We sell farm machinery through dealers to spraying contractors. They ask for a battery-powered four-rotor drone that sprays crops from a 50-litre tank, and we want our own model.

1. Volume: 400 a year.
2. Payload: 50 kg of liquid, all 50 litres in one filling.
3. Flight: total thrust at least 1.5 times full weight. One charge gives six minutes' hover at full weight with a fifth left.
4. Spray: at least 11 L/min in all. Drop size is set from the ground between about 70 and 150 microns, independently of flow. The finest drops may come at half flow.
5. Size: at most 3.2 m square over everything, ready to fly. Folded by hand without tools, it stands on 1.4 m by 1.1 m of truck bed.
6. Handling: two people lift it, so at most 40 kg with the tank empty and the battery out. One person changes the battery without tools.
7. Filling: through our dealers' 50 mm fill nozzle, with coarse dirt held back.
8. Safety: it must refuse to start with an arm not secured. It reports liquid left and flow, follows the ground, and watches ahead and behind.
9. Ground: it lands on stubble. Spray outlets stay 200 mm clear, and nothing but the landing gear comes below 100 mm.
10. Environment: pesticide, liquid fertiliser, rain and daily hosing down, 0 to 40 °C.
11. Cost: at most 6,500 dollars for material, bought parts and labour, without battery. Tooling at most 150,000 dollars.
12. Maker: a medium-sized drone and equipment builder with machining, sheet metal, welding and assembly. Its suppliers cover castings, forgings, extrusions, plastics by all common methods, composites, springs, rubber, coatings, electronics, motors and batteries.

---

**Lifting a hundred kilos on four discs**

I start with weight. My budget is 45.3 kg ready to fill, of which 13.5 kg is battery. My tally of the pieces comes nearer 49 kg, so I check flight at 99 kg, or 970 N.

Four rotors are asked for, but I test the idea. Six rotors inside 3.2 m, with 100 mm between tips, come to 1.0 m each and 4.7 m² of disc. Four of 1.22 m give the same area inside 2.83 m, with two fewer motors, hinges and spray heads to pay for. The price is that a four-rotor machine can't stay level after losing a motor. The flight controller therefore keeps it under 8 m/s and within 10 m of the ground, and cuts all motors within 0.5 s of losing one. Until then the other three can push the empty machine with 3 × 430 = 1,290 N, at worst 50 degrees upward. That carries it 6 m, and leaves it 11 m up at 16.5 m/s forward and 5.2 m/s upward. The motors have no brake, so the rotors run on: each has 2 × 0.23 × 0.31² × 335 = 14.8 N m s of spin against 23 N m of drag, and its lift takes 0.64 s to fall to a quarter. Held in the same direction, that lift keeps the machine in the air for 3.45 s and carries it 24 m farther, so it comes down within 6 + 16.5 × 3.45 + 24 = 87 m. That is at 49 kg; at the budget's 45.3 kg the same sum gives 101 m. The fence is set 120 m from people, the crew included. The cut-off must be tested on a tether before the first free flight.

The rotors stand on a 1,606 mm square. Each lifts 240 N at 2,400 rpm and 430 N at 3,200 rpm. Full thrust is 4 × 430 = 1,720 N, 1.77 times the weight. Hover takes 12 N m, and 12 × 251 rad/s = 3.0 kW against the motor's 3.1 kW rating. At the full 970 N nothing is left in hand, and in the thinner air of 40 °C hover takes about 3.2 kW. Six minutes of that must be confirmed by the motor's maker, or a stronger motor chosen. Direct drive saves a gearbox.

Hover draws about 208 A. An 18-cell, 30 Ah battery gives 30 × 0.8 / 208 h = 6.9 minutes with a fifth left, and slightly less at 99 kg. Each blade weighs 230 g. With its centre of mass taken at 0.31 m it pulls 0.23 × 335² × 0.31 = 8 kN. An 8 mm shoulder screw carries that in double shear, between a milled hub and a laser-cut plate, at 80 MPa.

**Arms that must pass each other**

The arms are bought carbon tubes, 50 mm outside and 46 inside. At the mouth of the arm head the moment is 430 × 0.635 = 273 N m, and over 3,480 mm³ that makes 78 MPa. An aluminium tube of this size would weigh about 560 g instead of 320 g.

Folding along the sides is the compact choice. But the hinge pins on one side are about 675 mm apart, and each rotor sits 709 mm from its pin. On upright hinges the two arms would collide. So I lean each hinge axis 16 degrees and fold through 115 degrees. Folding carries each rotor 696 mm across the lean, so one arm ends 696 × sin 16° = 192 mm higher at the rotor, the other as much lower. The same corner block, fork and head serve all four arms, turned over as needed.

The lean has a cost: lift tries to fold the upward-folding arms, with 430 × 0.709 × sin 16° = 84 N m, and the motor's reaction adds 23 × cos 16° = 22 N m. The latch pulls 81.5 mm from the pin, so 1.3 kN would leave it nothing to spare. An eccentric lever on a threaded rod rests past centre and is set to at least 1.5 × 1.3 = 2 kN, the usual factor in aircraft. The rod's flats set it in steps of 1.1 kN, so the lever's tip takes 62 to 95 N. A 4 mm sprung pin in the arm's collar locks the lever shut. It is pulled by hand, and has no rest position in which it could be left out. Another sprung pin holds the arm when folded. On the open arm it can't replace the latch: 17 mm from the hinge, 84 + 22 = 106 N m would put 6.2 kN on its 6 mm and bend it at about 1,200 MPa. A proximity switch watches the lever itself, so an open latch blocks starting.

Most of the lift moment crosses the hinge pin, at an estimated 240 MPa. The pin is therefore solid 10 mm hardened stainless steel. At the fork's foot, 430 × 0.775 = 333 N m needs about 39 kN to keep the 58 mm face shut. Four 10.9-grade M6 screws give 44 kN.

At 1,600 of each a year, forks and heads could be die-cast. I mill them, because the tooling money is needed for twelve injection moulds and I want sound metal round the pins.

**A frame that the tank hangs through**

A welded frame would lose much of its 6061-T6 strength beside the welds, and would need straightening. I use one extruded box section, 25 × 50 mm, for all four beams. They are bonded and screwed to milled corner blocks. One die serves both lengths, and the front arms' power wires run inside the side beams.

The tank drops between the side beams. Blow moulding would make it faster, but 400 a year doesn't repay that mould, so it is rotationally moulded in HDPE with a 3 mm wall. It holds 51 litres, and its floor falls to a sump at the outlet.

Rotational moulding scatters: I allow 2.3 mm either way over the 192 mm between hanger tabs. Each hanger therefore has 5.5 mm round holes at the rear and 10 mm slots in front for M4 screws, which take up 3.75 mm.

A level gauge alone misreads a sloshing tank, so the hangers sit on four load cells. The hold-down latches stay 1 mm clear of the hangers, which leaves the weighing free.

The battery could go on top, where it blocks the filler, or underneath, where it takes ground clearance. I put it upright behind the tank. It slides down two guides on to a blade socket and is freed by two hand latches. With the tank dry, the battery alone draws the centre of mass back 13.5 × 230 / 45.3 = 69 mm. The rear rotors then carry 54 per cent.

Current passes through two copper bars of 70 mm², at under 3 A/mm² in hover, potted in a moulded box. The socket is rated 400 A, and 600 A for 30 s, against a 590 A peak.

**Drop size without pressure**

Pressure nozzles tie drop size to flow, so they fail the brief. I hang a spinning disc of 70 mm under each motor. By the usual low-flow rule, drops are about 173 microns at 5,000 rpm, 102 at 8,500 and 58 at 15,000. Full flow will be coarser.

Two pumps give 13 L/min, or 0.054 kg/s a disc. At 8,500 rpm that takes 0.054 × 890 × 0.035² = 0.059 N m of the motor's 0.06. Finer drops therefore come at half flow.

Liquid leaves the hollow shaft level, so the disc is a dish. Its face rises 6 mm to the rim and catches the jets. Discs must start before the pumps and stop after them.

Hose and wires run inside the arm. The spare length the fold needs lies coiled in the tube, and a braided sleeve guards the bundle at the hinge.

**Legs, assembly and service**

Two bent tubes form the skids, tied by crossbars that also carry the radars. I size the legs for a 2 g landing on two of the four: 99 × 9.81 × 2 / 2 = 970 N each.

The frame is bonded first. Then come landing gear, electrical bays, arms with pods, spray heads and rotors, and after them the tank with its pumps already fitted. Covers and battery follow, and the spring latches are screwed in last. For service, with the battery out, the tank lifts out once two latches, four inline plugs and the two hoses at the tees are released.

**Against the brief**

- Volume: the processes suit 400 a year.
- Payload: not met by the smallest tanks. It is 51 litres as drawn, but the moulding's scatter can bring that to 51 × (1 − 2.3/192)³ = 49.2, and air caught in the lobe without the filler takes more. Drawn for 52 litres it would keep 50.2, which a wall 0.3 mm thicker uses up. The tank must be drawn for 53 litres, with an air way out of that lobe, and tested.
- Thrust: 1.77 times weight by calculation, but 1.63 in 40 °C air. That is too near the 1.5 asked to pass unmeasured. Hover: about 6.8 minutes, to be tested.
- Flow 13 L/min and drops of 58 to 173 microns: to be tested.
- Open size: met, 2.83 m of 3.2 m.
- Folded size: about 1.2 × 0.93 m, an estimate to be measured. Folding needs no tools.
- Lifting mass: 31.8 kg on budget and about 35 kg on my tally, of 40 kg allowed. The model gives cables and hoses no weight, and the power leads alone hold about 1 kg of copper, so these must be added and the machine weighed. Battery change: met, by hand.
- Filling: met; the basket is 60 mm wide at its narrowest, for a 50 mm nozzle.
- Start interlock: provided by the lever switches, to be tested. In flight an open latch only warns.
- Liquid report, ground following and watch: load cells, flow meter and three radars, to be tested.
- Clearance: met as drawn with the arms open, 256 mm of 200 under the disc screws and 125 mm of 100 under the pump feet. The outlet valve leaves 105 mm, and the moulding's scatter takes 410 × 2.3/192 = 5 mm of that, so the new tank must carry its outlet higher.
- Landing on stubble: not shown. The legs' stress at 970 N, bolt holes included, must be worked out before a drop test.
- Chemicals, washing and temperature: to be tested. The sockets on the boards are sealed. The tank's gaskets are EPDM, which oil-based pesticides swell, so they must change to FKM.
- Cost: not costed, neither the 6,500 dollars a machine nor the 150,000 for tooling. Both need quotes before release. The shared beam section, sawn extrusions, rotomoulded tank and turned-over fold parts serve it.

Weak spots remain. The lower arms must be folded first, and only dots on the forks say so; a plain label must be added. The pumps hang on their unions with their feet unbolted, which loads the tank's weld in every jolt. A cracked weld would spill pesticide, so a bracket on the tank's four spare inserts must carry the pumps; on the frame it would upset the weighing. There is no shut-off at the outlet. Opening the strainer would pour pesticide over the hands, so a flat slide valve, at most 40 mm long, must go between it and the tank. On the outlet's 30-degree slope it lowers the pump feet by 40 × sin 30° = 20 mm, to 105 mm. It also moves the pumps 40 × cos 30° = 35 mm back, so a valve that fits the unions has to be found before the bracket and the hoses can be drawn round it. Each disc's two jets turn with it and may wet it unevenly, so drop spread needs measuring.

Not yet in the model that follows:
- holding up its release: pump bracket, outlet valve, tank, gaskets, folding label.

design.py (build123d, millimetres) builds the pieces and their assembly, and ends with product, the parts list, where each made piece names the folder of its shop programs. Its other words: bodies: what moves as one, the first standing still; joins: how the copies of a body hold; joints: a tree, each at 0 in the pose drawn; stops: copies that meet at the end of a range; followers: pushed along until they touch; cables: drawn only; order: each copy with the way it comes from, and how far; show: about six seconds of the product at work; carries: the load of its use; yearly: how many are made in a year; spec: the ratings, loads, sizes and flows of such a product; drives: what moves each axis; tools: tool points with their payload; balances: it walks, flies, swims or balances. Part 1 of 4:

FILE: design.py
"""Four-rotor crop sprayer, 50 litres. The nose points to +y; the skids stand on z = 0."""
import functools
import math
from collections import defaultdict

from build123d import *


def sin(degrees):
    return math.sin(math.radians(degrees))


def cos(degrees):
    return math.cos(math.radians(degrees))


def tan(degrees):
    return math.tan(math.radians(degrees))


def both(points):
    """Points of a plan, and their mirror images in x."""
    return [(s * x, y) for x, y in points for s in (1, -1)]


def four(x, y):
    return both([(x, y), (x, -y)])


def four_corners(x, y):
    return [(x, -y), (x, y), (-x, y), (-x, -y)]


def around(radius, count, first=0):
    return [(radius * cos(first + k * 360 / count), radius * sin(first + k * 360 / count)) for k in range(count)]


PITCH = {3: 0.5, 4: 0.7, 5: 0.8, 6: 1, 8: 1.25}
CLEAR = {3: 3.4, 4: 4.5, 5: 5.5, 6: 6.6}
THREAD_DEPTH, LEAD_IN, DOWEL_D = 12, 0.6, 5
SUNK_HEAD, COUNTERSINK = 11.2, 11.4  # ISO 10642 M5
PLUNGER_D, PLUNGER_PITCH, PLUNGER_THREAD = 12, 1.5, 7.5  # M12 x 1.5 of the fold locks and spring latches
G18, G18_PITCH, G18_CORE = 9.73, 0.907, 8.8  # G1/8 pipe thread
G34, G34_PITCH = 26.44, 1.814  # G3/4 pipe thread

# ---- Axes
FRAME_Z = 530  # middle of the beams and axis of the arms
ROTOR_XY = 803  # the rotors stand on a square
ARM_ANGLE = 38  # from the cross axis
ARM_LENGTH = 775  # corner block to rotor
ROOT = Vector(ROTOR_XY - ARM_LENGTH * cos(ARM_ANGLE), ROTOR_XY - ARM_LENGTH * sin(ARM_ANGLE))
FOLD_LEAN = 16  # on each side one arm folds upward and one downward
FOLD = 115
ROTOR_RADIUS = 610
ROTOR_POSE = {"front left": 10, "front right": 29, "rear left": -16, "rear right": -11}

# ---- Frame
BEAM_W, BEAM_H, BEAM_WEB, BEAM_FLANGE, BEAM_EDGE = 25, 50, 2, 4, 2  # walls
BEAM_X, BEAM_Y = 177.5, 315  # middle lines of the side and cross beams
SIDE_END, CROSS_END = 268, 122
BEAM_TOP, BEAM_BOTTOM = FRAME_Z + BEAM_H / 2, FRAME_Z - BEAM_H / 2
CORNER_H = 58
SPIGOT_LENGTH, SPIGOT_PLAY, SPIGOT_BORE, SPIGOT_WAY, SPIGOT_THREAD = 32, 0.15, 18, 75, 14  # the play is the epoxy's gap
SPIGOT_SCREWS = (9, 23)  # from the beam's end
CORNER_FACE = 32  # half the width of the face that the fork sits on
WELL_BACK, WELL_D, WAY_D, WINDOW_ANGLE, WINDOW_DEPTH = 44, 36, 24, 102, 54  # cable ways in the corner block
WELL = ROOT - Vector(cos(ARM_ANGLE), sin(ARM_ANGLE)) * WELL_BACK

# ---- Arm fold: x along the arm from the corner block, the pin on -y and the latch on +y
TUBE_D, TUBE_WALL, TUBE_START, TUBE_LENGTH = 50, 2, 58, 690
NECK_D, NECK_BORE, NECK_FLOOR = 58, 51, 10
FORK_SCREWS, FORK_DOWELS, FORK_DOWEL_DEPTH = around(19.5, 4, 45), around(19.5, 2), 7
FORK_DOWEL_HOLE = 5.05  # the fork slips over the dowels, which are pressed into the corner block
FLANGE_X, MATE_X, CHEEK_H, WASHER_T = 42, 54, 38, 1
FORK_GAP = NECK_D / 2 + WASHER_T + 0.1  # half of it: the arm has 0.2 of end play
KNUCKLE_R, PIN_D, PIN_PLAY = 12.5, 8, 0.04
HINGE_D, HINGE_HEAD, HINGE_SHANK = 10, (15, 2.5), 2 * CHEEK_H + 0.2  # solid through both cheeks: 4.7 kN and 240 MPa at full thrust
HINGE_THREAD, HINGE_RELIEF, HINGE_FLATS = (8, 13), (6.2, 2.5), 13  # diameter and length, beyond the lower cheek
PIN_X, PIN_Y = MATE_X + KNUCKLE_R, -38
LOCK_R, LOCK_PIN, LOCK_TRAVEL, LOCK_HOLE, LOCK_DEPTH = 17, 6, 6.5, 6.3, 7  # a sprung pin locks the arm both open and folded
LOCK_HOLES = [(PIN_X + LOCK_R * cos(turn), PIN_Y + LOCK_R * sin(turn)) for turn in (0, FOLD)]
ORDER_DOT, ORDER_DOTS = (3, 0.5), {1: [(76, -18)], -1: [(73, -15), (79, -21)]}  # the arm with one dot on top is folded before that with two
FORK_SIDE, CLEVIS_IN, LUG_ROOT, CHEEK_END, MOUTH_CHAMFER = 30, 36, 6.5, 95, 1.2
TONGUE_END, LUG_START, LUG_END, HEAD_END = 92, 62, 104, 140
LUG_H, LUG_OUT, LUG_LIP, LUG_SLOT = 23, 52, 1.2, 8.5
HEAD_WAY_D, GLUE_GAP, HEAD_SLIT = 40, 0.25, (3, 24)
HEAD_DOWEL_X, PLUMB = 99, Vector(0, sin(FOLD_LEAN), cos(FOLD_LEAN))  # an upright hole: dowel above, the arm switch's lead below
COLLAR_D, COLLAR_W, COLLAR_EAR, COLLAR_HALF, COLLAR_SLIT = 68, 16, 40, 8, 3
COLLAR_X = HEAD_END - COLLAR_W / 2
ROD_Y, ROD_LENGTH, ROD_HEX, ROD_END, ROD_RUN_OUT, ROD_SWING, ROD_SLOT = 43.5, 75, 7, 18, 3, 28, 4.5
ROD_FINE = 0.5  # the lever's end is M4 x 0.5, so a turn of the rod sets the latch by 0.2; shut, the lug locks the hexagon
ANCHOR_X, ANCHOR_TAIL, CLEVIS_END = 52, 6, 60
CAM_R, CAM_OFFSET, CAM_PAST, CAM_BITE = 10, 1.8, 8, 0.04  # drawn at 1.3 kN; the rod is then turned on, flat by flat, until the lever's tip takes 62 N, which is 2 kN
LEVER_H, LEVER_LENGTH, LEVER_LIFT, LEVER_CHAMFER, LEVER_SWING = 17, 105, 11, 0.8, 100
LEVER_SLOT = (6.2, 19.5)  # its floor, which stops the open lever: distance from the pin, and slant
LEVER_X, LIP_Y = LUG_END + CAM_R + CAM_OFFSET * cos(CAM_PAST) - CAM_BITE, ROD_Y + CAM_R / 2
SHOE_T, SHOE_Y = 2, 36  # greased bronze under the cam
JAW_GAP, JAW_Z, JAW_Y = LEVER_H / 2 + 0.25, 21, 47  # the shut lever lies between two jaws of the collar
CATCH_Y, CATCH_HOLE, CATCH_D, CATCH_L, CATCH_PIN, CATCH_TRAVEL = 39.5, 4.3, 8, 12, 4, 5.5  # a sprung pin in the upper jaw locks the shut lever
SENSOR_AT, SENSOR_L = (3.5, 37.5), 26  # arm switch in the lower jaw, which senses the lever

# ---- Motor pod: x outward along the arm from the rotor's axis, z from the arm's axis
SADDLE_FROM, SADDLE_TO, DECK_W, DECK_Z, DECK_T, SADDLE_W = -118, 32, 74, 34, 8, 54
CAP_Z, CAP_PAD, CAP_FLANGE, CAP_TO = -30, 42, (-1, -7), 34
CAP_THREAD, CAP_SLOT_DEPTH = 13, 7  # both run out in the bore
CLAMP_Y, POD_DOWEL_X = 31.5, -74  # a dowel in the tube sets the rotor upright and at its radius
CLAMP_SCREWS = [(x, s * CLAMP_Y) for x in (-108, -40) for s in (1, -1)]
MOTOR_SCREWS = four(20, CLAMP_Y)
HOSE_X, HOSE_SLOT = 21, (10, 36, 14)  # slot: middle, length, width
ESC_X, ESC_SCREWS = -86, [(-86 + x, y) for x, y in four(12, 31.5)]
POD_WALL, POD_SPLIT, POD_MOUTH = 2.2, 26, 92
POD_TOP_ROWS = [(POD_SPLIT, 84, 134, 47), (42, 83, 133.5, 46.5), (49, 79, 132, 45.5), (56, 68, 129, 44)]  # z, radius, tail length, tail half width
POD_BOTTOM_ROWS = [(CAP_Z - POD_WALL, 58, 124, 39), (-24, 66, 127, 43), (8, 81, 133, 46.5), (POD_SPLIT, 84, 134, 47)]
POD_DRAINS, POD_DRAIN = [(-74, y) for y in (-28, 28)], (50, 6)  # let out cooling air and rain
HUMP_Z, HUMP_FRONT, HUMP_VENTS = 69, -70, 5
POD_BOSSES = [(x, s * y) for x, y in ((38, 60), (-38, 58)) for s in (1, -1)]
POD_BOSS_Z, NOTCH_X = 36, (140, 116)
MOTOR_D, MOTOR_FOOT, BELL_Z, BELL_TOP, HUB_Z = 133, 86, 72, 104, 108
STATOR_D, STATOR_H, STATOR_Z, SHAFT_D = 111, 22, 75, 15
BEARING_Z = (48, 88)
BLADE_X, HUB_T, HUB_W, HUB_BLOCK, BLADE_ROOT_W, BLADE_ROOT_T, PLATE_T, PILOT_D = 38, 13, 38, 20.5, 34, 13, 6, 16
BLADE_SWING = 91.5
SHOULDER_L, SHOULDER_HEAD_BORE, BLADE_PINCH = 30, 13.5, 0.1  # a blade pulls with 8 kN; its nut seats on the bolt's shoulder, just under the plate's top
HUB_SCREWS = four(12, 11)
BLADE_Z = HUB_Z + HUB_T + WASHER_T + BLADE_ROOT_T / 2
PLATE_Z = HUB_Z + HUB_T + 2 * WASHER_T + BLADE_ROOT_T
SHOULDER_SEAT = PLATE_Z + PLATE_T - BLADE_PINCH - SHOULDER_L - HUB_Z
BLADE_ROWS = [(26, 33, 12, 0, 0, 0), (62, 42, 12, 6, 0, 0), (110, 74, 11, 19, 6, 0), (170, 92, 10, 20, 10, 1), (280, 82, 8, 15, 9, 5),
              (400, 63, 6, 11, 7, 11), (510, 44, 4, 8, 7, 17), (560, 30, 3, 7, 10, 20), (ROTOR_RADIUS - BLADE_X, 14, 1.5, 7, 15, 21)]  # from the hinge, chord, thickness, twist, sweep, rise

# ---- Atomizer, under the pod
SOCKET_Z, SOCKET_D, SOCKET_CONE, SOCKET_H, SOCKET_WALL = CAP_Z - POD_WALL, (66, 46), 24, 40, 2.5
SOCKET_SCREWS, SOCKET_PAD, HOSE_PIN = around(23, 4, 45), 15.5, (8, 9.2, 9.6)  # hose hole: start, and its two diameters
STALK_D, STALK_WALL, STALK_LENGTH, STALK_TOP, STALK_BOLT = 25, 1.5, 140, SOCKET_Z - 8, (24, 10)  # bolts: from the top, from the bottom
SPRAY_Z, SPRAY_D, SPRAY_CAP_H, SPRAY_SPIGOT, SPRAY_MOTOR_H = STALK_TOP - STALK_LENGTH, 48, 20, 18, 40
SPRAY_SCREWS, STALK_LEAD_X = around(19, 3, 60), -5.5  # the atomizer's lead has a plug inside the stalk
SPRAY_FLAT, PORT_FACE, PORT_DEPTH, SPRAY_LEAD_X, LEAD_HOLE, FEED_D, FEED_DEPTH = 22, 16, (8, 10), -7.5, 4, 5, 12.5
DISC_Z, DISC_D, DISC_WALL, DISC_BORE = -256, 70, 2, 10.1
DISH_DEPTH, DISH_R = 6, 7  # the disc's face is a cone that rises from this radius to the rim
DISC_RIBS, DISC_RIB_SPAN, DISC_RIB_W, DISC_RIB_H = 24, (14, 34), 1.2, 1.5
JET_D, JET_FLOOR, DISC_GRIP = 3.5, 8, 6  # the shaft's cross hole; its lower edge and the top of the flat, from the shaft's end
DISC_SEAT = DISH_DEPTH + JET_FLOOR  # under the rim: the cross hole opens at the foot of the cone
DISC_HUB = DISC_SEAT + DISC_WALL

# ---- Landing gear
LEG_D, LEG_WALL, LEG_BEND = 25, 2, 50
LEG_TOP = Vector(168, 309, FRAME_Z - CORNER_H / 2)
LEG_TILT, LEG_WAY = 11.5, 52  # from the vertical, and its way in the plan
LEG_DOWN = Vector(sin(LEG_TILT) * cos(LEG_WAY), sin(LEG_TILT) * sin(LEG_WAY), -cos(LEG_TILT))
SKID_LEAN = math.degrees(math.atan2(LEG_DOWN.X, -LEG_DOWN.Z))
KNEE_Z, FOOT_Y, HUMP_Y, SKID_HUMP = 130, (325, 192), 108, 78
MOUNT_SCREWS = four(11, 29)
MOUNT_SIZE, MOUNT_FLANGE, MOUNT_D, MOUNT_LENGTH, MOUNT_FLOOR, MOUNT_BOLT, MOUNT_SEAT, MOUNT_SINK = (42, 74), 11, 33, 50, 8, 38, 6, 9.5
BAR_D, BAR_WALL, BAR_Z, BAR_SEAT = 18, 1.5, 237, 17
LEG_CLAMP_Z, LEG_CLAMP_REACH, LEG_CLAMP_HALF, LEG_CLAMP_EAR, LEG_CLAMP_EAR_HALF, LEG_CLAMP_SLIT = (-13, 20), 38, 12.5, -21, 7, 2
BAR_RISE = math.degrees(math.asin(LEG_DOWN.X))  # between the crossbar and the square to the leg
BAR_END = LEG_TOP + LEG_DOWN * ((LEG_TOP.Z - BAR_Z) / cos(LEG_TILT))
BAR_BOLT = 12  # from the bar's end
RADAR_X, RADAR_SIZE, RADAR_CLAMP_W, RADAR_CLAMP_T, RADAR_SCREW = -45, (52, 40, 58), 24, 4, 15.5

# ---- Tank: faces as points of the right half; it is rounded all over
TANK_WALL, TANK_ROUND = 3, 12
TANK_BOTTOM, TANK_SHOULDER, TANK_EAVES, TANK_TOP = 186, 578, 678, 715
BELLY_X, LOBE_X, LOBE_GAP, TANK_DRAFT = 163, 186, 36, 1
METER_FACE = [(-130, 440), (-70, 262)]  # y, z of the wall that carries the flow meter
OUTLET_ANGLE, OUTLET_Z = 30, 192
SUMP_X, SUMP_TOP, SUMP_PROUD = 40, 246, 7
SUMP_Z, SUMP_END = 173, 12  # the floor drains into it
FLUTE_Y, FLUTE_W, FLUTE_DEPTH = 85, 14, 3  # an upright groove in each side
FILLER, FILLER_D, FILLER_TOP, FILLER_BORE, FILLER_PITCH, FILLER_THREAD, FILLER_PILOT = (-96, 5), 90, 754, 74, 3, 22, 82  # thread M90 x 3
SCREEN_D, SCREEN_T = 80, 1.5  # the fill screen's flange lies flush in the mouth
LID_H, LID_WALL, LID_SEAL, LID_LOBES, LID_LOBE_D = 26, 2.5, 1.7, around(FILLER_D / 2 + 1, 8), 17
VENT_D, VENT_SEAL = 12, 0.8
CELL_Y, CELL_H, CELL_SCREW, CELL_BUTTON = (-80, 190), 18, 21, 14
HANGER_TABS, HANGER_RIB = (-80, 112), 6
HANGER_W, HANGER_T, HANGER_FOOT, HANGER_H, HANGER_SCREWS = 34, 4, 10.5, 38, both([(9, 28)])  # screws: y, z over the tank's shoulder
HANGER_LIP = (20, 5)  # reach and thickness of the lip under the spring latch
HANGER_SLOT = 10  # the rear tab's holes locate the hanger; the front tab's are slots of this length
TANK_SCREW, TANK_HOLE = 4, 5.5  # flanged M4, in holes whose play takes up the tank's shrinkage
INSERT_D, INSERT_L, POCKET_L, POCKET_SKIN = 7.6, 9.5, 10.7, 2.7  # a blind pocket, 0.4 under the knurl
SPARE_INSERTS = both([(56, 252), (52, 208)])  # x, z
LEVEL_X, LEVEL_Z, LEVEL_EARS = 142, 400, [(-10, -17), (10, 17)]
METER_Z, METER_SCREWS = 315, four(27, 32)
UNION_D, UNION_BORE, UNION_REACH, UNION_THREAD, UNION_PITCH = 40, 33, 37, 12, 2  # thread M40 x 2
UNION_WASHER, UNION_FLANGE, UNION_LIP, UNION_NECK, NUT_D = 1.7, (37.5, 3), 3, 30, 46
UNION_GAP = 11  # end of the cross to the tank or pump

# ---- Battery, behind the tank
BATTERY_Y, BATTERY_SIZE, BATTERY_BOTTOM, BATTERY_RIBS = -230, (252, 108, 277), 305, 15
GUIDE_L, GUIDE_H, GUIDE_FACE, GUIDE_SLOT, GUIDE_SCREWS = 64, 64, 127, (9, 25), (-14, 14)
GUIDE_WALL, GUIDE_FLARE, GUIDE_CORNER, RAIL_PLAY = (7, 4), 4, 1.5, 0.2  # walls toward the battery, and behind
SLEEVE_D = 8  # sleeves keep the guides' screws from crushing the beam
GUIDE_DEPTH = BEAM_X - BEAM_W / 2 - GUIDE_FACE
TEE_Y = -150
SOCKET_EARS, BLADES_X, DATA_PINS = (-45, 45), (8, 13, 18, 23, 28, 33), (-6, -2, 2, 6)
SOCKET_TOP, BLADE_TOP, STRAP_X, STRAP_T, SHROUD = 8.5, 23, (3.5, 25.5), 3, 1.5  # the blades enter the battery by 14

# ---- Spring latches on the side beams, which keep tank and battery down; a keeper's x is from the beam's middle
KEEPER_FOOT, KEEPER_FACE, KEEPER_T, KEEPER_H, KEEPER_W, KEEPER_SCREWS = (-10, 6), 23, 8, 34, 30, (-9, 9)
KEEPER_Y = {"tank": sum(CELL_Y) / 2, "battery": BATTERY_Y + 16}
LATCH_Z, LATCH_PIN, LATCH_TRAVEL = 22.5, 8, 9.5
BATTERY_SHOULDER = (143.5, LATCH_Z - LATCH_PIN / 2 - 0.5)  # half width and height

# ---- Bays and covers; a bay's y points away from the tank
COVER_WALL, COVER_ROUND = 2.5, 6
TAIL_OPEN, TAIL_NOTCH = -292, (54, -342)
TRAY_T, TRAY_BACK, TRAY_END, TRAY_HALF, TRAY_FLANGE = 2, BEAM_Y - BEAM_W / 2, 446, (88, 80), 54
TRAY_Z = BEAM_BOTTOM
TRAY_SCREWS = [(x, BEAM_Y) for x in (-72, 0, 72)]
TAIL_SCREWS = both([(68, 526), (68, 549)])  # x, z
LAMP_Z, LAMP_BEZEL, RELIEF = 541, 5, 1
GRILLE_Z, GRILLE_H, GRILLE_W, GRILLE_PITCH, GRILLE_SLOTS = 495, 32, 7, 14, 12
BOARD_Y, BOARD_SIZE, BOARD_T, BOARD_LIFT = 412, (126, 56), 1.6, 8
BOARD_SCREWS, LEAD_PITCH = four(58, 23), 6
BUS_Y, BUS_SIZE, BUS_LIFT, BUS_POSTS, BUS_SOCKETS, BUS_TABS = (347, 371), (156, 14, 5), 12, (-72, 72), (-57, -37, 37, 57), (9, 20)
BOX_Y, BOX_SIZE, BOX_WALL, BOX_SCREWS, RESIN_TOP = 355, (163.5, 53.5, 28), 2, both([(47, sum(BUS_Y) / 2)]), 26  # the bars lie potted in it
NOSE_BACK, NOSE_TOP, NOSE_SKIRT, NOSE_SILL = 250, 604, 500, 564
NOSE_POSTS, NOSE_POST_H = both([(70, BOARD_Y)]), 60
LAMP_SCREWS = both([(11, LAMP_Z)])
ANTENNAS = both([(112, 296)])
TUB_Z, TUB_SCREWS = 456, both([(72, 347), (68, 428)])
WHIPS = both([(60, 398)])  # the radio's antennas, under the tub
GIMBAL_Y, GIMBAL_DROP, GIMBAL_SCREWS = 392, 34, (-14, 14)
WEIGHER_EARS, WEIGHER_Z = (-38, 38), 582
BOARD_PLUGS = {"nozzle": (46, 20.5), "pump": (31, 20.5), "link": (16, 20.5), "power": (58, -7.5),  # right half; the left mirrors it, but for the power leads
               "motor": (42, -21), "arm": (31.5, -21), "outer": (21, -21), "inner": (10.5, -21), "middle": (0, -21)}


# ================= Features that many pieces share

LOW = (Align.CENTER, Align.CENTER, Align.MIN)
X, Y, Z = Vector(1, 0, 0), Vector(0, 1, 0), Vector(0, 0, 1)


def pad(at, way, d, length, d_end=None, mode=Mode.ADD):
    """A round boss from a point along a way; tapered if d_end is given."""
    with Locations(Plane(origin=Vector(at), z_dir=Vector(way))):
        if d_end:
            Cone(d / 2, d_end / 2, length, align=LOW, mode=mode)
        else:
            Cylinder(d / 2, length, align=LOW, mode=mode)


def bore(at, way, d, depth, d_end=None):
    pad(at, way, d, depth, d_end, Mode.SUBTRACT)


def tapped(at, way, d, depth):
    """A blind thread, with the tap drill three pitches deeper."""
    bore(at, way, d, depth)
    bore(at, way, d - PITCH[d], depth + 3 * PITCH[d])


def block(x, y, z, mode=Mode.ADD):
    """A box between limits."""
    with Locations((min(x), min(y), min(z))):
        Box(abs(x[1] - x[0]), abs(y[1] - y[0]), abs(z[1] - z[0]), align=Align.MIN, mode=mode)


def outline(points):
    """A sketch through corners (x, y) or (x, y, radius)."""
    with BuildSketch() as sketch:
        with BuildLine():
            Polyline([p[:2] for p in points], close=True)
        make_face()
        for p in points:
            if len(p) > 2:
                fillet(sketch.vertices().sort_by_distance((*p[:2], 0))[0], p[2])
    return sketch.sketch


def rounded(w, d, radius):
    with BuildSketch() as sketch:
        RectangleRounded(w, d, radius)
    return sketch.sketch


def mirrored(half):
    """The corners of an outline that is symmetric in x, from those of its right half."""
    return half + [(-p[0], *p[1:]) for p in reversed(half) if p[0]]


def prism(sketch, plane, start, end, mode=Mode.ADD):
    extrude(plane.offset(start) * sketch, amount=end - start, dir=plane.z_dir, mode=mode)


def turned(profile, mode=Mode.ADD):
    """Revolves corners (radius, z) about Z."""
    revolve(Plane.XZ * outline(profile), Axis.Z, mode=mode)


def facet(a, b, c):
    """A face through three points, anticlockwise as seen from outside: a point and its normal."""
    return Vector(a), (Vector(b) - Vector(a)).cross(Vector(c) - Vector(a)).normalized()


def wall(a, b, z, lean):
    """A face over the plan line a to b at height z, outside on its right, that leans out by an angle toward the top."""
    out = Vector(b[1] - a[1], a[0] - b[0]).normalized()
    return Vector(*a, z), out * cos(lean) - Z * sin(lean)


def with_mirror(faces):
    return faces + [(Vector(-p.X, p.Y, p.Z), Vector(-n.X, n.Y, n.Z)) for p, n in faces if abs(n.X) > 1e-6]


def faceted(faces, radius, inset=0):
    """The body within flat faces, all edges rounded; with inset, the room inside a wall of that thickness."""
    with BuildPart() as body:
        Box(2000, 2000, 2000)
        for point, normal in faces:
            split(bisect_by=Plane(origin=point - normal * radius, z_dir=normal), keep=Keep.BOTTOM)
        offset(amount=radius - inset, kind=Kind.ARC)
    return body.part


# ================= Frame


def beam_section():
    w, h = BEAM_W / 2, BEAM_H / 2
    with BuildSketch() as section:
        add(outline(mirrored([(w - BEAM_EDGE, -h), (w, BEAM_EDGE - h), (w, h - BEAM_EDGE), (w - BEAM_EDGE, h)])))
        Rectangle(BEAM_W - 2 * BEAM_WEB, BEAM_H - 2 * BEAM_FLANGE, mode=Mode.SUBTRACT)
    return section.sketch


def beam_ends(end):
    return [s * (end - back) for s in (1, -1) for back in SPIGOT_SCREWS]


def sunk_holes(points):
    """Countersunk screw holes in both flanges of a beam."""
    for x, y in points:
        for s in (1, -1):
            bore((x, y, s * BEAM_H / 2), -s * Z, CLEAR[5], BEAM_FLANGE)
            bore((x, y, s * BEAM_H / 2), -s * Z, COUNTERSINK, (COUNTERSINK - CLEAR[5]) / 2, CLEAR[5])


KEEPER_HOLES = [y + dy for y in KEEPER_Y.values() for dy in KEEPER_SCREWS]


def make_side_beam():
    with BuildPart() as beam:
        prism(beam_section(), Plane.XZ, -SIDE_END, SIDE_END)
        sunk_holes([(0, y) for y in beam_ends(SIDE_END)])
        for y in KEEPER_HOLES:
            bore((0, y, BEAM_H / 2), -Z, 5, BEAM_FLANGE)
        for z in GUIDE_SCREWS:
            bore((-BEAM_W / 2, BATTERY_Y, z), X, SLEEVE_D + 0.2, BEAM_W)
        for y in CELL_Y:
            for side in (1, -1):
                bore((0, y + side * CELL_SCREW, BEAM_H / 2), -Z, 4, BEAM_FLANGE)
        bore((0, TEE_Y, -BEAM_H / 2), Z, 4, BEAM_FLANGE)
    return beam.part


def make_cross_beam():
    with BuildPart() as beam:
        prism(beam_section(), Plane.YZ, -CROSS_END, CROSS_END)
        sunk_holes([(x, 0) for x in beam_ends(CROSS_END)])
        for x in SOCKET_EARS:
            bore((x, 0, BEAM_H / 2), -Z, 4, BEAM_FLANGE)
        for x, _ in TRAY_SCREWS:
            bore((x, 0, -BEAM_H / 2), Z, 4, BEAM_FLANGE)
    return beam.part


# The corner block is drawn for the corner at +x +y, about the crossing of the beams; it is turned over for its neighbours.
CORNER = Vector(BEAM_X, BEAM_Y)
ARM_WAY, ARM_SIDE = Vector(cos(ARM_ANGLE), sin(ARM_ANGLE)), Vector(-sin(ARM_ANGLE), cos(ARM_ANGLE))
FORK_SEAT = Pos(ROOT - CORNER) * Rot(0, 0, ARM_ANGLE) * Rot(FOLD_LEAN, 0, 0)
MOUNT_SEAT_AT = Pos(LEG_TOP.X - BEAM_X, LEG_TOP.Y - BEAM_Y) * Rot(0, 0, LEG_WAY)
SPIGOT_HOLES = [(0, SIDE_END - BEAM_Y - back) for back in SPIGOT_SCREWS] + [(CROSS_END - BEAM_X - back, 0) for back in SPIGOT_SCREWS]
SPIGOT_W, SPIGOT_H = BEAM_W - 2 * BEAM_WEB - 2 * SPIGOT_PLAY, BEAM_H - 2 * BEAM_FLANGE - 2 * SPIGOT_PLAY
WINDOW_WAY = Vector(cos(WINDOW_ANGLE), sin(WINDOW_ANGLE))


def point(at, x=0, y=0, z=0):
    """Where a point of a placed frame lies."""
    return (at * Pos(x, y, z)).position


def way(at, x=0, y=0, z=0):
    """Where a direction of a placed frame points."""
    return (point(at, x, y, z) - at.position).normalized()


def corner_plan():
    w, side, cross = SPIGOT_W / 2, SIDE_END - BEAM_Y, CROSS_END - BEAM_X
    right, left = (ROOT - CORNER + ARM_SIDE * s * CORNER_FACE for s in (-1, 1))
    return outline([(-w, side - SPIGOT_LENGTH, 1.5), (w, side - SPIGOT_LENGTH, 1.5), (w, side + 3, 10.5), (right.X, right.Y, 1.5), (left.X, left.Y, 1.5),
                    (cross + 10, left.Y - 3, 2), (cross + 11.5, w, 10.5), (cross - SPIGOT_LENGTH, w, 1.5), (cross - SPIGOT_LENGTH, -w, 1.5),
                    (cross + 9, -w, 10.5), (cross + 15, side + 10, 12), (-w, side + 10, 10.5)])


def make_corner_block():
    side, cross = SIDE_END - BEAM_Y, CROSS_END - BEAM_X
    well = WELL - CORNER
    with BuildPart() as corner:
        prism(corner_plan(), Plane.XY, -CORNER_H / 2, CORNER_H / 2)
        for s in (1, -1):  # the spigots' shoulders
            block((-20, 20), (side - 40, side), (s * SPIGOT_H / 2, s * CORNER_H), Mode.SUBTRACT)
            block((cross - 40, cross), (-20, 20), (s * SPIGOT_H / 2, s * CORNER_H), Mode.SUBTRACT)
        bore(well - Z * CORNER_H / 2, Z, WELL_D, CORNER_H)
        bore(FORK_SEAT.position, -ARM_WAY, WAY_D, WELL_BACK)
        bore(well, WINDOW_WAY, WAY_D, WINDOW_DEPTH + WAY_D / 2)
        bore((0, side - SPIGOT_LENGTH, 0), Y, SPIGOT_BORE, SPIGOT_WAY)
        for y, z in FORK_SCREWS:
            tapped(point(FORK_SEAT, 0, y, z), -ARM_WAY, 6, THREAD_DEPTH)
        for y, z in FORK_DOWELS:
            bore(point(FORK_SEAT, 0, y, z), -ARM_WAY, DOWEL_D, FORK_DOWEL_DEPTH)
        for s in (1, -1):
            for x, y in MOUNT_SCREWS:
                tapped(point(MOUNT_SEAT_AT, x, y, s * CORNER_H / 2), -s * Z, 5, THREAD_DEPTH)
            for x, y in SPIGOT_HOLES:
                bore((x, y, s * SPIGOT_H / 2), -s * Z, 5, SPIGOT_THREAD)
                bore((x, y, 0), s * Z, 5 - PITCH[5], SPIGOT_H / 2)
    return corner.part


def guide_slot(flare=0):
    slot, slot_w = GUIDE_SLOT
    return rounded(2 * (slot + flare), slot_w + 2 * flare, GUIDE_CORNER + flare)


def guide_section():
    """x from the battery's side to the beam."""
    depth, (slot, slot_w), (front, back) = GUIDE_DEPTH, GUIDE_SLOT, GUIDE_WALL
    with BuildSketch() as section:
        Rectangle(depth, GUIDE_L, align=(Align.MIN, Align.CENTER))
        fillet(section.vertices(), 2)
        add(guide_slot(), mode=Mode.SUBTRACT)
        for s in (1, -1):
            add(outline([(front, s * (slot_w / 2 + front), 1), (slot + front, s * (slot_w / 2 + front), 1), (slot + front, s * 4.5, 1), (depth - back, s * 4.5, 1),
                         (depth - back, s * (GUIDE_L / 2 - back), 1), (front, s * (GUIDE_L / 2 - back), 1)]), mode=Mode.SUBTRACT)
    return section.sketch


def make_battery_guide():
    top = BEAM_H / 2
    with BuildPart() as guide:
        prism(guide_section(), Plane.XY, top - GUIDE_H, top)
        loft([Pos(0, 0, top - GUIDE_FLARE) * guide_slot(), Pos(0, 0, top) * guide_slot(GUIDE_FLARE)], ruled=True, mode=Mode.SUBTRACT)
        prism(outline([(0, top - GUIDE_FLARE), (GUIDE_FLARE, top), (0, top)]), Plane.XZ, -GUIDE_L, GUIDE_L, Mode.SUBTRACT)
        for z in GUIDE_SCREWS:
            tapped((GUIDE_DEPTH, 0, z), -X, 5, THREAD_DEPTH)
    return guide.part


def keeper_section():
    (toe, thick), back = KEEPER_FOOT, KEEPER_FACE + KEEPER_T
    return outline([(toe, 0, 0.5), (back, 0, 2), (back, KEEPER_H, 1), (KEEPER_FACE, KEEPER_H, 1), (KEEPER_FACE, thick, 3), (toe, thick, 1)])


def make_keeper():
    with BuildPart() as keeper:
        prism(keeper_section(), Plane.XZ, -KEEPER_W / 2, KEEPER_W / 2)
        bore((KEEPER_FACE, 0, LATCH_Z), X, PLUNGER_D, KEEPER_T)
        for y in KEEPER_SCREWS:
            bore((0, y, 0), Z, CLEAR[5], KEEPER_FOOT[1])
    return keeper.part


# ================= Arm fold


def fork_section():
    """Across the arm: the flange, with the latch's clevis on +y."""
    h, edge = LUG_H / 2, PIN_Y - KNUCKLE_R
    half = [(edge, CHEEK_H, 3), (8, CHEEK_H, 10), (FORK_SIDE, 22, 6), (FORK_SIDE + 1.5, h, LUG_ROOT), (LUG_OUT, h, 3)]
    return outline(half + [(y, -z, r) for y, z, r in reversed(half)])


def fork_plan():
    """From above: the cheeks reach round the pin and the fold lock, and fall back to the clevis."""
    edge = PIN_Y - KNUCKLE_R - 0.01
    return outline([(-1, edge), (CHEEK_END, edge, 12), (CHEEK_END, -24, 12), (CLEVIS_END, 8, 12), (CLEVIS_END, LUG_OUT + 1), (-1, LUG_OUT + 1)])


ROD_SLOT_FLOOR = ROD_Y - (ANCHOR_TAIL - 0.4) * sin(ROD_SWING) - 2 * cos(ROD_SWING)  # the rod's tail stops here


def make_hinge_fork():
    """It is turned over for the arms that fold upward, so either cheek takes the fold lock."""
    with BuildPart() as fork:
        prism(fork_section(), Plane.YZ, FLANGE_X, CHEEK_END)
        prism(fork_plan(), Plane.XY, -50, 50, Mode.INTERSECT)
        block((MATE_X, CHEEK_END), (-60, CLEVIS_IN), (-FORK_GAP, FORK_GAP), Mode.SUBTRACT)
        pad((0, 0, 0), X, NECK_D, FLANGE_X)
        bore((NECK_FLOOR, 0, 0), X, NECK_BORE, MATE_X)
        bore((MATE_X, 0, 0), -X, NECK_BORE + 2 * MOUTH_CHAMFER, MOUTH_CHAMFER, NECK_BORE)
        bore((0, 0, 0), X, WAY_D, NECK_FLOOR)
        for holes, d in ((FORK_SCREWS, CLEAR[6]), (FORK_DOWELS, FORK_DOWEL_HOLE)):
            for y, z in holes:
                bore((0, y, z), X, d, NECK_FLOOR)
        with BuildSketch(Plane.YZ.offset(FLANGE_X)):
            with Locations((ROD_SLOT_FLOOR + 15, 0)):
                SlotOverall(30, ROD_SLOT)
        extrude(amount=CLEVIS_END, mode=Mode.SUBTRACT)
        for x, y, d in ((PIN_X, PIN_Y, HINGE_D), (ANCHOR_X, ROD_Y, PIN_D), (*LOCK_HOLES[0], PLUNGER_D)):
            bore((x, y, -CHEEK_H), Z, d, 2 * CHEEK_H)
        for s, dots in ORDER_DOTS.items():
            for x, y in dots:
                bore((x, y, s * CHEEK_H), -s * Z, *ORDER_DOT)
    return fork.part


def lug_section():
    """The head's round socket with the latch lug on +y."""
    with BuildSketch() as section:
        Circle(NECK_D / 2)
        Rectangle(LUG_OUT, LUG_H, align=(Align.MIN, Align.CENTER))
        fillet([v for v in section.vertices() if 0 < v.X < NECK_D / 2 - 0.1], LUG_ROOT)
        fillet(section.vertices().group_by(Axis.X)[-1], 2)
    return section.sketch


def fold_stop():
    """The ends of the flat on the knuckle that stops the fold."""
    flat = FOLD - 180
    start = Vector(PIN_X + KNUCKLE_R * cos(flat), PIN_Y + KNUCKLE_R * sin(flat))
    return start, (TONGUE_END, start.Y + (TONGUE_END - start.X) * tan(flat + 90))


def knuckle_plan():
    """The tongue from above: mating face, knuckle and stop."""
    start, end = fold_stop()
    with BuildSketch() as plan:
        with BuildLine():
            ThreePointArc((MATE_X, PIN_Y), (PIN_X, PIN_Y - KNUCKLE_R), start)
            Polyline(start, end, (TONGUE_END, 0), (MATE_X, 0), (MATE_X, PIN_Y))
        make_face()
    return plan.sketch


def make_arm_head():
    r, seat = NECK_D / 2, LUG_END - SHOE_T
    with BuildPart() as head:
        pad((MATE_X, 0, 0), X, NECK_D, HEAD_END - MATE_X)
        prism(lug_section(), Plane.YZ, LUG_START, LUG_END + LUG_LIP)
        prism(knuckle_plan(), Plane.XY, -r, r)
        block((seat, HEAD_END), (0, LIP_Y), (-30, 30), Mode.SUBTRACT)  # the shoe's seat, behind a lip
        pad((seat, 0, 0), X, NECK_D, HEAD_END - seat)
        block((LUG_START, HEAD_END), (ROD_Y - ROD_HEX / 2, 60), (-LUG_SLOT / 2, LUG_SLOT / 2), Mode.SUBTRACT)
        bore((TUBE_START, 0, 0), X, TUBE_D + GLUE_GAP, HEAD_END)
        bore((HEAD_END - LEAD_IN, 0, 0), X, TUBE_D + GLUE_GAP, LEAD_IN, TUBE_D + GLUE_GAP + 2 * LEAD_IN)
        bore((MATE_X, 0, 0), X, HEAD_WAY_D, TUBE_START - MATE_X)
        bore((MATE_X, 0, 0), X, HEAD_WAY_D + 2 * MOUTH_CHAMFER, MOUTH_CHAMFER, HEAD_WAY_D)
        bore((PIN_X, PIN_Y, -r), Z, HINGE_D, NECK_D)
        for s in (1, -1):
            for x, y in LOCK_HOLES:
                bore((x, y, s * r), -s * Z, LOCK_HOLE, LOCK_DEPTH)
        bore(X * HEAD_DOWEL_X - PLUMB * (r + 1), PLUMB, DOWEL_D, NECK_D + 2)
        with BuildSketch(Plane.XY.offset(TUBE_D / 2 - 2)):
            with Locations((HEAD_END, 0)):
                SlotOverall(2 * HEAD_SLIT[1], HEAD_SLIT[0])
        extrude(amount=8, mode=Mode.SUBTRACT)
    return head.part


def make_cam_shoe():
    """x across the lug; y is the fold's."""
    w, slot, end, floor = LUG_H / 2, LUG_SLOT / 2, LIP_Y - 0.1, ROD_Y - ROD_HEX / 2 - 0.2
    with BuildPart() as shoe:
        prism(outline(mirrored([(w, SHOE_Y, 1), (w, end, 0.5), (slot, end, 0.5), (slot, floor, 0.5)])), Plane.XY, 0, SHOE_T)
    return shoe.part


def collar_outline():
    """The ears of the slit are below, and the block for the two jaws on the latch's side."""
    with BuildSketch() as section:
        Circle(COLLAR_D / 2)
        add(outline(mirrored([(COLLAR_HALF, -COLLAR_EAR - 6, 2), (COLLAR_HALF, 0)])))
        add(outline([(0, -JAW_Z), (JAW_Y, -JAW_Z, 2), (JAW_Y, JAW_Z, 2), (0, JAW_Z)]))
        fillet([v for v in section.vertices() if abs(math.hypot(v.X, v.Y) - COLLAR_D / 2) < 0.01 and abs(v.Y) > 1], 4.5)
    return section.sketch


def make_arm_collar():
    with BuildPart() as collar:
        prism(collar_outline(), Plane.YZ, -COLLAR_W / 2, COLLAR_W / 2)
        bore((-COLLAR_W / 2, 0, 0), X, NECK_D, COLLAR_W)
        block((-COLLAR_W, COLLAR_W), (-COLLAR_SLIT / 2, COLLAR_SLIT / 2), (-60, 0), Mode.SUBTRACT)
        block((-COLLAR_W, COLLAR_W), (COLLAR_D / 2, JAW_Y), (-JAW_GAP, JAW_GAP), Mode.SUBTRACT)
        bore((0, 0, -COLLAR_EAR), Y, CLEAR[5], COLLAR_HALF)
        bore((0, 0, -COLLAR_EAR), -Y, 5, COLLAR_HALF)
        bore((0, CATCH_Y, 0), Z, CATCH_D, JAW_Z)
        bore((*SENSOR_AT, 0), -Z, 5, JAW_Z)
    return collar.part


def make_hinge_pin():
    r, (head, high), (neck, relief), m = (HINGE_D - PIN_PLAY) / 2, HINGE_HEAD, HINGE_RELIEF, HINGE_THREAD[0] / 2
    shoulder, end = -HINGE_SHANK, -HINGE_SHANK - HINGE_THREAD[1]
    with BuildPart() as pin:
        turned([(0, end), (m - 0.8, end), (m, end + 0.8), (m, shoulder - relief), (neck / 2, shoulder - relief), (neck / 2, shoulder), (r - 0.3, shoulder), (r, shoulder + 0.3),
                (r, 0), (head / 2, 0), (head / 2, high - 0.4), (head / 2 - 0.4, high), (0, high)])
        for s in (1, -1):  # spanner flats
            block((-head, head), (s * HINGE_FLATS / 2, s * head), (0, high), Mode.SUBTRACT)
    return pin.part


def cross_pin(length):
    r, h = (PIN_D - PIN_PLAY) / 2, length / 2
    with BuildPart() as pin:
        turned([(0, -h), (r - 0.4, -h), (r, 0.4 - h), (r, h - 0.4), (r - 0.4, h), (0, h)])
        bore((-r, 0, 0), X, 4, PIN_D)
    return pin.part


def make_anchor_pin():
    return cross_pin(LUG_H)


def make_lever_pin():
    return cross_pin(LEVER_H)


def make_latch_rod():
    with BuildPart() as rod:
        turned([(0, 0), (1.6, 0), (2, 0.4), (2, ROD_LENGTH - 0.4), (1.6, ROD_LENGTH), (0, ROD_LENGTH)])
        with BuildSketch(Plane.XY.offset(ROD_END)):
            RegularPolygon(ROD_HEX / 2, 6, major_radius=False)
        extrude(amount=ROD_LENGTH - 2 * ROD_END)
    return rod.part


def lever_plan():
    """An eccentric on the pin at the origin. Shut, it is past centre, the handle lies on the collar, and its tip stands 20 off the tube."""
    centre = Vector(-CAM_OFFSET * cos(CAM_PAST), CAM_OFFSET * sin(CAM_PAST))
    rest = COLLAR_D / 2 - ROD_Y
    top = centre + Vector(cos(60), sin(60)) * CAM_R
    under = centre + Vector(-math.sqrt(CAM_R ** 2 - (rest - centre.Y) ** 2), rest - centre.Y)
    with BuildSketch() as plan:
        with BuildLine():
            ThreePointArc(top, centre - X * CAM_R, under)
            Polyline(under, (58, rest), (LEVER_LENGTH, rest + LEVER_LIFT), (LEVER_LENGTH, rest + LEVER_LIFT + 4.5), (57, rest + 5.5), (22, top.Y - (22 - top.X) * tan(30)), top)
        make_face()
        fillet(plan.vertices().group_by(Axis.X)[-1], 1.5)
        fillet([v for v in plan.vertices() if 20 < v.X < 60], 16)
    return plan.sketch


CATCH_AT = (COLLAR_X - LEVER_X, CATCH_Y - ROD_Y)  # on the lever


def make_latch_lever():
    floor, slant = LEVER_SLOT
    with BuildPart() as lever:
        prism(lever_plan(), Plane.XY, -LEVER_H / 2, LEVER_H / 2)
        chamfer(lever.edges().filter_by(Plane.XY), LEVER_CHAMFER)  # leads it in between the jaws
        with Locations(Rot(0, 0, slant) * Pos(floor, 0)):
            Box(30, 40, ROD_SLOT, align=(Align.MAX, Align.CENTER, Align.CENTER), mode=Mode.SUBTRACT)
        Cylinder(PIN_D / 2, LEVER_H, mode=Mode.SUBTRACT)
        bore((*CATCH_AT, -LEVER_H / 2), Z, CATCH_HOLE, LEVER_H)
    return lever.part


# ================= Motor mount and rotor head


def saddle_section():
    under = DECK_Z - DECK_T
    with BuildSketch() as section:
        add(outline(mirrored([(SADDLE_W / 2, 4, 0.5), (SADDLE_W / 2, under), (DECK_W / 2, under, 0.5), (DECK_W / 2, DECK_Z, 0.5)])))
        Circle(TUBE_D / 2, mode=Mode.SUBTRACT)
    return section.sketch


def make_pod_saddle():
    with BuildPart() as saddle:
        prism(saddle_section(), Plane.YZ, SADDLE_FROM, SADDLE_TO)
        for holes, d in ((CLAMP_SCREWS, 5), (MOTOR_SCREWS, CLEAR[5]), (ESC_SCREWS, 3)):
            for x, y in holes:
                bore((x, y, DECK_Z), -Z, d, DECK_T)
        bore((POD_DOWEL_X, 0, DECK_Z), -Z, DOWEL_D, DECK_Z)
    return saddle.part


def cap_section():
    with BuildSketch() as section:
        add(outline(mirrored([(CAP_PAD / 2, CAP_Z, 1), (CAP_PAD / 2, -20, 6), (27, -11, 10), (27, CAP_FLANGE[1]), (DECK_W / 2, CAP_FLANGE[1], 0.5), (DECK_W / 2, CAP_FLANGE[0], 0.5)])))
        Circle(TUBE_D / 2, mode=Mode.SUBTRACT)
    return section.sketch


def make_pod_cap():
    with BuildPart() as cap:
        prism(cap_section(), Plane.YZ, SADDLE_FROM, CAP_TO)
        for x, y in CLAMP_SCREWS:
            bore((x, y, CAP_FLANGE[0]), -Z, CLEAR[5], CAP_FLANGE[0] - CAP_FLANGE[1])
        for x, y in SOCKET_SCREWS:
            bore((x, y, CAP_Z), Z, 3, CAP_THREAD)
        with BuildSketch(Plane.XY.offset(CAP_Z)):
            with Locations((HOSE_SLOT[0], 0)):
                SlotOverall(*HOSE_SLOT[1:])
        extrude(amount=CAP_SLOT_DEPTH, mode=Mode.SUBTRACT)
    return cap.part


def hub_plan():
    return outline(mirrored([(BLADE_X + 17, -HUB_W / 2, 14), (BLADE_X + 17, HUB_W / 2, 14)]))

def make_blade_hub():
    with BuildPart() as hub:
        prism(hub_plan(), Plane.XY, 0, HUB_T)
        block((-HUB_BLOCK, HUB_BLOCK), (-HUB_W / 2, HUB_W / 2), (HUB_T, PLATE_Z - HUB_Z))  # its ends stop the blades
        bore((0, 0, 0), Z, PILOT_D, PLATE_Z - HUB_Z)
        for x, y in HUB_SCREWS:
            bore((x, y, 0), Z, CLEAR[4], PLATE_Z - HUB_Z)
        for x in (-BLADE_X, BLADE_X):
            bore((x, 0, 0), Z, PIN_D, HUB_T)
            bore((x, 0, 0), Z, SHOULDER_HEAD_BORE, SHOULDER_SEAT)
    return hub.part


def make_blade_plate(reamed=True):
    with BuildPart() as plate:
        with BuildSketch():
            add(hub_plan())
            Circle(6, mode=Mode.SUBTRACT)
            with Locations(HUB_SCREWS):
                Circle(CLEAR[4] / 2, mode=Mode.SUBTRACT)
            if reamed:
                with GridLocations(2 * BLADE_X, 0, 2, 1):
                    Circle(PIN_D / 2, mode=Mode.SUBTRACT)
        extrude(amount=PLATE_T)
    return plate.part


# ================= Atomizer

SLEEVE_R = STALK_D / 2 + SOCKET_WALL
SOCKET_BOLT_Z = STALK_TOP - SOCKET_Z - STALK_BOLT[0]


def socket_room():
    """The hollow of the stalk socket, from above."""
    top, low, w, seat = SOCKET_D[0] / 2, SOCKET_D[1] / 2, SOCKET_WALL, STALK_TOP - SOCKET_Z
    return [(0, 0), (top - w - 0.2, 0), (low - w + 0.8, w - SOCKET_CONE), (SLEEVE_R + 0.5, w - SOCKET_CONE), (SLEEVE_R + 0.1, seat + w), (9.1, seat + w), (9, seat), (0, seat)]


def make_stalk_socket(drilled=True):
    top, low, seat = SOCKET_D[0] / 2, SOCKET_D[1] / 2, STALK_TOP - SOCKET_Z
    with BuildPart() as wells:
        for x, y in SOCKET_SCREWS:
            pad((x, y, 0), -Z, 9.4, SOCKET_CONE, 10)
        turned([(0, 0), (top - 1, 0), (low - 1, 1 - SOCKET_CONE), (0, 1 - SOCKET_CONE)], Mode.INTERSECT)
    with BuildPart() as socket:
        turned([(0, 0), (top, 0), (low, -SOCKET_CONE), (SLEEVE_R + 0.4, -SOCKET_CONE), (SLEEVE_R + 0.2, -SOCKET_H), (0, -SOCKET_H)])
        loft([Pos(0, 0, z) * outline(four_corners(4 + grow, SOCKET_PAD + grow)) for z, grow in ((-SOCKET_CONE, 0.08), (-SOCKET_H, -0.08))])  # pads for the cross bolt
        turned(socket_room(), Mode.SUBTRACT)
        add(wells.part)
        for x, y in SOCKET_SCREWS:
            bore((x, y, -SOCKET_WALL), -Z, 6, SOCKET_CONE, 6.6)
            bore((x, y, 0), -Z, CLEAR[3], SOCKET_WALL)
        bore((0, 0, seat), -Z, STALK_D + 0.25, SOCKET_H + seat, STALK_D + 0.85)
        bore((HOSE_X, 0, -HOSE_PIN[0]), -Z, HOSE_PIN[1], SOCKET_CONE - HOSE_PIN[0], HOSE_PIN[2])
        if drilled:
            bore((0, -20, SOCKET_BOLT_Z), Y, CLEAR[3], 40)
    return socket.part


def make_stalk():
    with BuildPart() as stalk:
        Cylinder(STALK_D / 2, STALK_LENGTH, align=LOW)
        Cylinder(STALK_D / 2 - STALK_WALL, STALK_LENGTH, align=LOW, mode=Mode.SUBTRACT)
        for z in (STALK_LENGTH - STALK_BOLT[0], STALK_BOLT[1]):
            bore((0, -STALK_D, z), Y, CLEAR[3], 2 * STALK_D)
    return stalk.part


SPRAY_SPIGOT_D, SPRAY_PORT_Z, SPRAY_SEAL = STALK_D - 2 * STALK_WALL - 0.3, -SPRAY_CAP_H / 2, (8.4, 1.15)


def spray_cap_profile():
    r, s = SPRAY_D / 2, SPRAY_SPIGOT_D / 2
    return [(0, SPRAY_SPIGOT), (s - 0.8, SPRAY_SPIGOT), (s, SPRAY_SPIGOT - 0.8), (s, 0), (r - 1, 0), (r, -1), (r, -SPRAY_CAP_H), (0, -SPRAY_CAP_H)]


def make_atomizer_cap():
    with BuildPart() as cap:
        turned(spray_cap_profile())
        bore((SPRAY_FLAT, 0, SPRAY_PORT_Z), X, PORT_FACE, 5)  # spot face for the elbow
        bore((SPRAY_FLAT, 0, SPRAY_PORT_Z), -X, G18, PORT_DEPTH[0])
        bore((SPRAY_FLAT, 0, SPRAY_PORT_Z), -X, G18_CORE, PORT_DEPTH[1])
        bore((SPRAY_FLAT, 0, SPRAY_PORT_Z), -X, FEED_D, SPRAY_FLAT)
        bore((0, 0, -SPRAY_CAP_H), Z, FEED_D, FEED_DEPTH)
        bore((0, 0, -SPRAY_CAP_H), Z, *SPRAY_SEAL)  # O-ring 5 x 1.5
        bore((SPRAY_LEAD_X, 0, -SPRAY_CAP_H), Z, LEAD_HOLE, SPRAY_CAP_H + SPRAY_SPIGOT)
        for x, y in SPRAY_SCREWS:
            bore((x, y, 0), -Z, CLEAR[3], SPRAY_CAP_H)
        bore((0, -20, STALK_BOLT[1]), Y, CLEAR[3], 40)
    return cap.part


def shaft_end(d):
    """The atomizer shaft's section, with its driving flat."""
    with BuildSketch() as section:
        Circle(d / 2)
        with Locations((d / 2 - 1, 0)):
            Rectangle(3, d, align=(Align.MIN, Align.CENTER), mode=Mode.SUBTRACT)
    return section.sketch


def on_dish(radius, over=0):
    """A corner (radius, z) on the disc's face, or so far over it."""
    return radius, over - DISH_DEPTH * (DISC_D / 2 - radius) / (DISC_D / 2 - DISH_R)


def disc_face():
    """From the axis to the rim: the seat's mouth, the shaft's lead-in, the cone."""
    mouth = DISC_GRIP - DISC_SEAT
    return [(0, mouth), (DISC_BORE / 2, mouth), on_dish(DISH_R), on_dish(DISC_D / 2)]


def make_spray_disc():
    """A shallow dish: the level jets from the shaft land on its rising face, and the spin holds the film there up to the rim."""
    r, (start, end) = DISC_D / 2, DISC_RIB_SPAN
    with BuildPart() as rib:
        section = outline([on_dish(start, -DISC_WALL / 4), on_dish(end, -DISC_WALL / 4), on_dish(end, DISC_RIB_H), on_dish(start, DISC_RIB_H)])
        prism(section, Plane.XZ, -DISC_RIB_W / 2, DISC_RIB_W / 2)
    with BuildPart() as disc:
        bevel = [(r - 0.05, -0.8), on_dish(r - 4, -DISC_WALL)]  # the rim is bevelled to shed the film
        hub = [(*on_dish(7.3, -DISC_WALL), DISC_WALL), (7.1, -DISC_HUB), (0, -DISC_HUB)]  # rounded into the dish
        turned(disc_face() + bevel + hub)
        with PolarLocations(0, DISC_RIBS):
            add(rib.part)
        prism(shaft_end(DISC_BORE), Plane.XY, -DISC_SEAT, 0, Mode.SUBTRACT)
        bore((0, 0, -DISC_SEAT), -Z, CLEAR[4], DISC_HUB - DISC_SEAT)
    return disc.part


# ================= Motor pod


def pod_plan(z, radius, tail, half):
    """The pod's teardrop outline at one height."""
    turn = math.degrees(math.atan2(half, -tail) - math.acos(radius / math.hypot(tail, half)))
    touch = (radius * cos(turn), radius * sin(turn))
    with BuildSketch() as plan:
        with BuildLine():
            ThreePointArc((touch[0], -touch[1]), (radius, 0), touch)
            Polyline(touch, (-tail, half), (-tail, -half), (touch[0], -touch[1]))
        make_face()
        fillet(plan.vertices().group_by(Axis.X)[0], half - 30)
    return Pos(0, 0, z) * plan.sketch


def pod_form(rows, inset):
    """A loft through rows that run from the parting to the closed end; with inset, the room inside, open at the parting."""
    way = math.copysign(1, rows[-1][0] - rows[0][0])
    slopes = [math.atan2(a[1] - b[1], abs(b[0] - a[0])) for a, b in zip(rows, rows[1:])]
    slopes = [slopes[0], *slopes, math.pi / 2]
    plans = []
    for k, (z, radius, tail, half) in enumerate(rows):
        mean, reach = (slopes[k] + slopes[k + 1]) / 2, inset / math.cos((slopes[k + 1] - slopes[k]) / 2)
        drop = reach * math.sin(mean) if k else 0
        plans.append(pod_plan(z - way * drop, radius - reach * math.cos(mean), tail - inset, half - inset))
    with BuildPart() as form:
        loft(plans, ruled=True)
    return form.part


@functools.cache
def pod_top_form(inset=0):
    tail, half = POD_TOP_ROWS[-1][2:]
    hump = with_mirror([(Vector(0, 0, HUMP_Z), Z), (Vector(0, 0, POD_SPLIT + 10), -Z), wall((half - 4, 0), (half - 4, 1), 56, -6),
                        wall((1, tail - 3), (0, tail - 3), 56, -8), wall((0, -HUMP_FRONT), (1, -HUMP_FRONT), 56, -8)])
    with BuildPart() as form:
        add(pod_form(POD_TOP_ROWS, inset))
        add(Rot(0, 0, 90) * faceted(hump, COVER_ROUND, inset))
    return form.part


@functools.cache
def pod_bottom_form(inset=0):
    return pod_form(POD_BOTTOM_ROWS[::-1], inset)


def pod_vents():
    """Cooling slots over the controller's fins."""
    with BuildSketch(Plane.XY.offset(HUMP_Z - POD_WALL)) as vents:
        with Locations((ESC_X - 12, 0)), GridLocations(0, 11, 1, HUMP_VENTS):
            SlotOverall(36, 5)
    return vents.sketch


def make_pod_top():
    with BuildPart() as bosses:
        for x, y in POD_BOSSES:
            pad((x, y, POD_BOSS_Z), Z, 6, 20, 6.5)
        add(pod_form(POD_TOP_ROWS, POD_WALL / 2), mode=Mode.INTERSECT)
    with BuildPart() as top:
        add(pod_top_form())
        add(pod_top_form(POD_WALL), mode=Mode.SUBTRACT)
        add(bosses.part)
        for x, y in POD_BOSSES:
            bore((x, y, POD_BOSS_Z), Z, 2.35, 15.5, 2.05)
        bore((0, 0, 40), Z, POD_MOUTH, 30)
        extrude(pod_vents(), amount=POD_WALL, mode=Mode.SUBTRACT)
    return top.part


def tube_notch():
    """Room for the arm tube in the pod's tail, open to the parting."""
    with BuildSketch() as notch:
        Circle(TUBE_D / 2 + 0.6)
        add(outline(mirrored([(TUBE_D / 2 + 0.6, 0), (TUBE_D / 2 + 1.4, POD_SPLIT + 2)])))
    return notch.sketch


def make_pod_bottom():
    floor = POD_BOTTOM_ROWS[0][0]
    with BuildPart() as wells:
        for x, y in POD_BOSSES:
            pad((x, y, POD_SPLIT), -Z, 10.2, POD_SPLIT - floor, 11.4)
        add(pod_bottom_form(POD_WALL / 2), mode=Mode.INTERSECT)
        for x, y in POD_BOSSES:
            pad((x, y, POD_SPLIT), Z, 10.2, POD_BOSS_Z - POD_SPLIT, 10)
    with BuildPart() as bottom:
        add(pod_bottom_form())
        add(pod_bottom_form(POD_WALL), mode=Mode.SUBTRACT)
        add(wells.part)
        for x, y in POD_BOSSES:
            bore((x, y, POD_BOSS_Z - POD_WALL), -Z, 6.2, POD_BOSS_Z - floor, 7.6)
            bore((x, y, POD_BOSS_Z), -Z, 3.2, 3)
        prism(tube_notch(), Plane.YZ, -NOTCH_X[0], -NOTCH_X[1], Mode.SUBTRACT)
        with BuildSketch(Plane.XY.offset(floor)):
            with Locations((HOSE_SLOT[0], 0)):
                SlotOverall(*HOSE_SLOT[1:])
            with Locations(SOCKET_SCREWS):
                Circle(CLEAR[3] / 2)
            with Locations(POD_DRAINS):
                SlotOverall(*POD_DRAIN)
        extrude(amount=POD_WALL, mode=Mode.SUBTRACT)
    return bottom.part


# ================= Landing gear


def skid_corners():
    """Corners of the skid's centre line in its own plane: along the aircraft, and up from the leg's top."""
    down = lambda z: (z - LEG_TOP.Z) / cos(SKID_LEAN)
    on_leg = lambda length: (LEG_TOP.Y + length * LEG_DOWN.Y, down(LEG_TOP.Z + length * LEG_DOWN.Z))
    half = [on_leg(MOUNT_FLOOR), on_leg((LEG_TOP.Z - KNEE_Z) / cos(LEG_TILT)), *((y, down(LEG_D / 2)) for y in FOOT_Y), (HUMP_Y, down(LEG_D / 2 + SKID_HUMP))]
    return mirrored(half)


def leg_frame(sx=1, sy=1, at=LEG_TOP):
    """At a leg's top: z up along the leg, x outward in the plane that it leans in."""
    up = Vector(-sx * LEG_DOWN.X, -sy * LEG_DOWN.Y, -LEG_DOWN.Z)
    return Plane(origin=(sx * at.X, sy * at.Y, at.Z), x_dir=Z - up * up.Z, z_dir=up).location


SKID_PLACE = Pos(LEG_TOP.X, 0, LEG_TOP.Z) * Rot(0, -SKID_LEAN, 0) * Plane.YZ.location


def leg_bolts():
    """Where each cross bolt enters the skid, and its way."""
    frames = [SKID_PLACE.inverse() * leg_frame(1, sy) for sy in (1, -1)]
    return [(point(at, LEG_D / 2, 0, -MOUNT_BOLT), way(at, -1)) for at in frames]


def make_skid():
    with BuildPart() as skid:
        with BuildLine() as path:
            FilletPolyline(skid_corners(), radius=LEG_BEND)
        line = path.wire()
        with BuildSketch(Plane(line @ 0, z_dir=line % 0)):
            Circle(LEG_D / 2)
            Circle(LEG_D / 2 - LEG_WALL, mode=Mode.SUBTRACT)
        sweep(path=line)
        for at, along in leg_bolts():
            bore(at - along, along, CLEAR[5], LEG_D + 2)
    return skid.part


MOUNT_FACE = Rot(0, LEG_TILT, 0)  # the face that lies under the corner block


def mount_flange():
    return rounded(*MOUNT_SIZE, 5)


def mount_post():
    return rounded(MOUNT_D, MOUNT_D, 11.5)
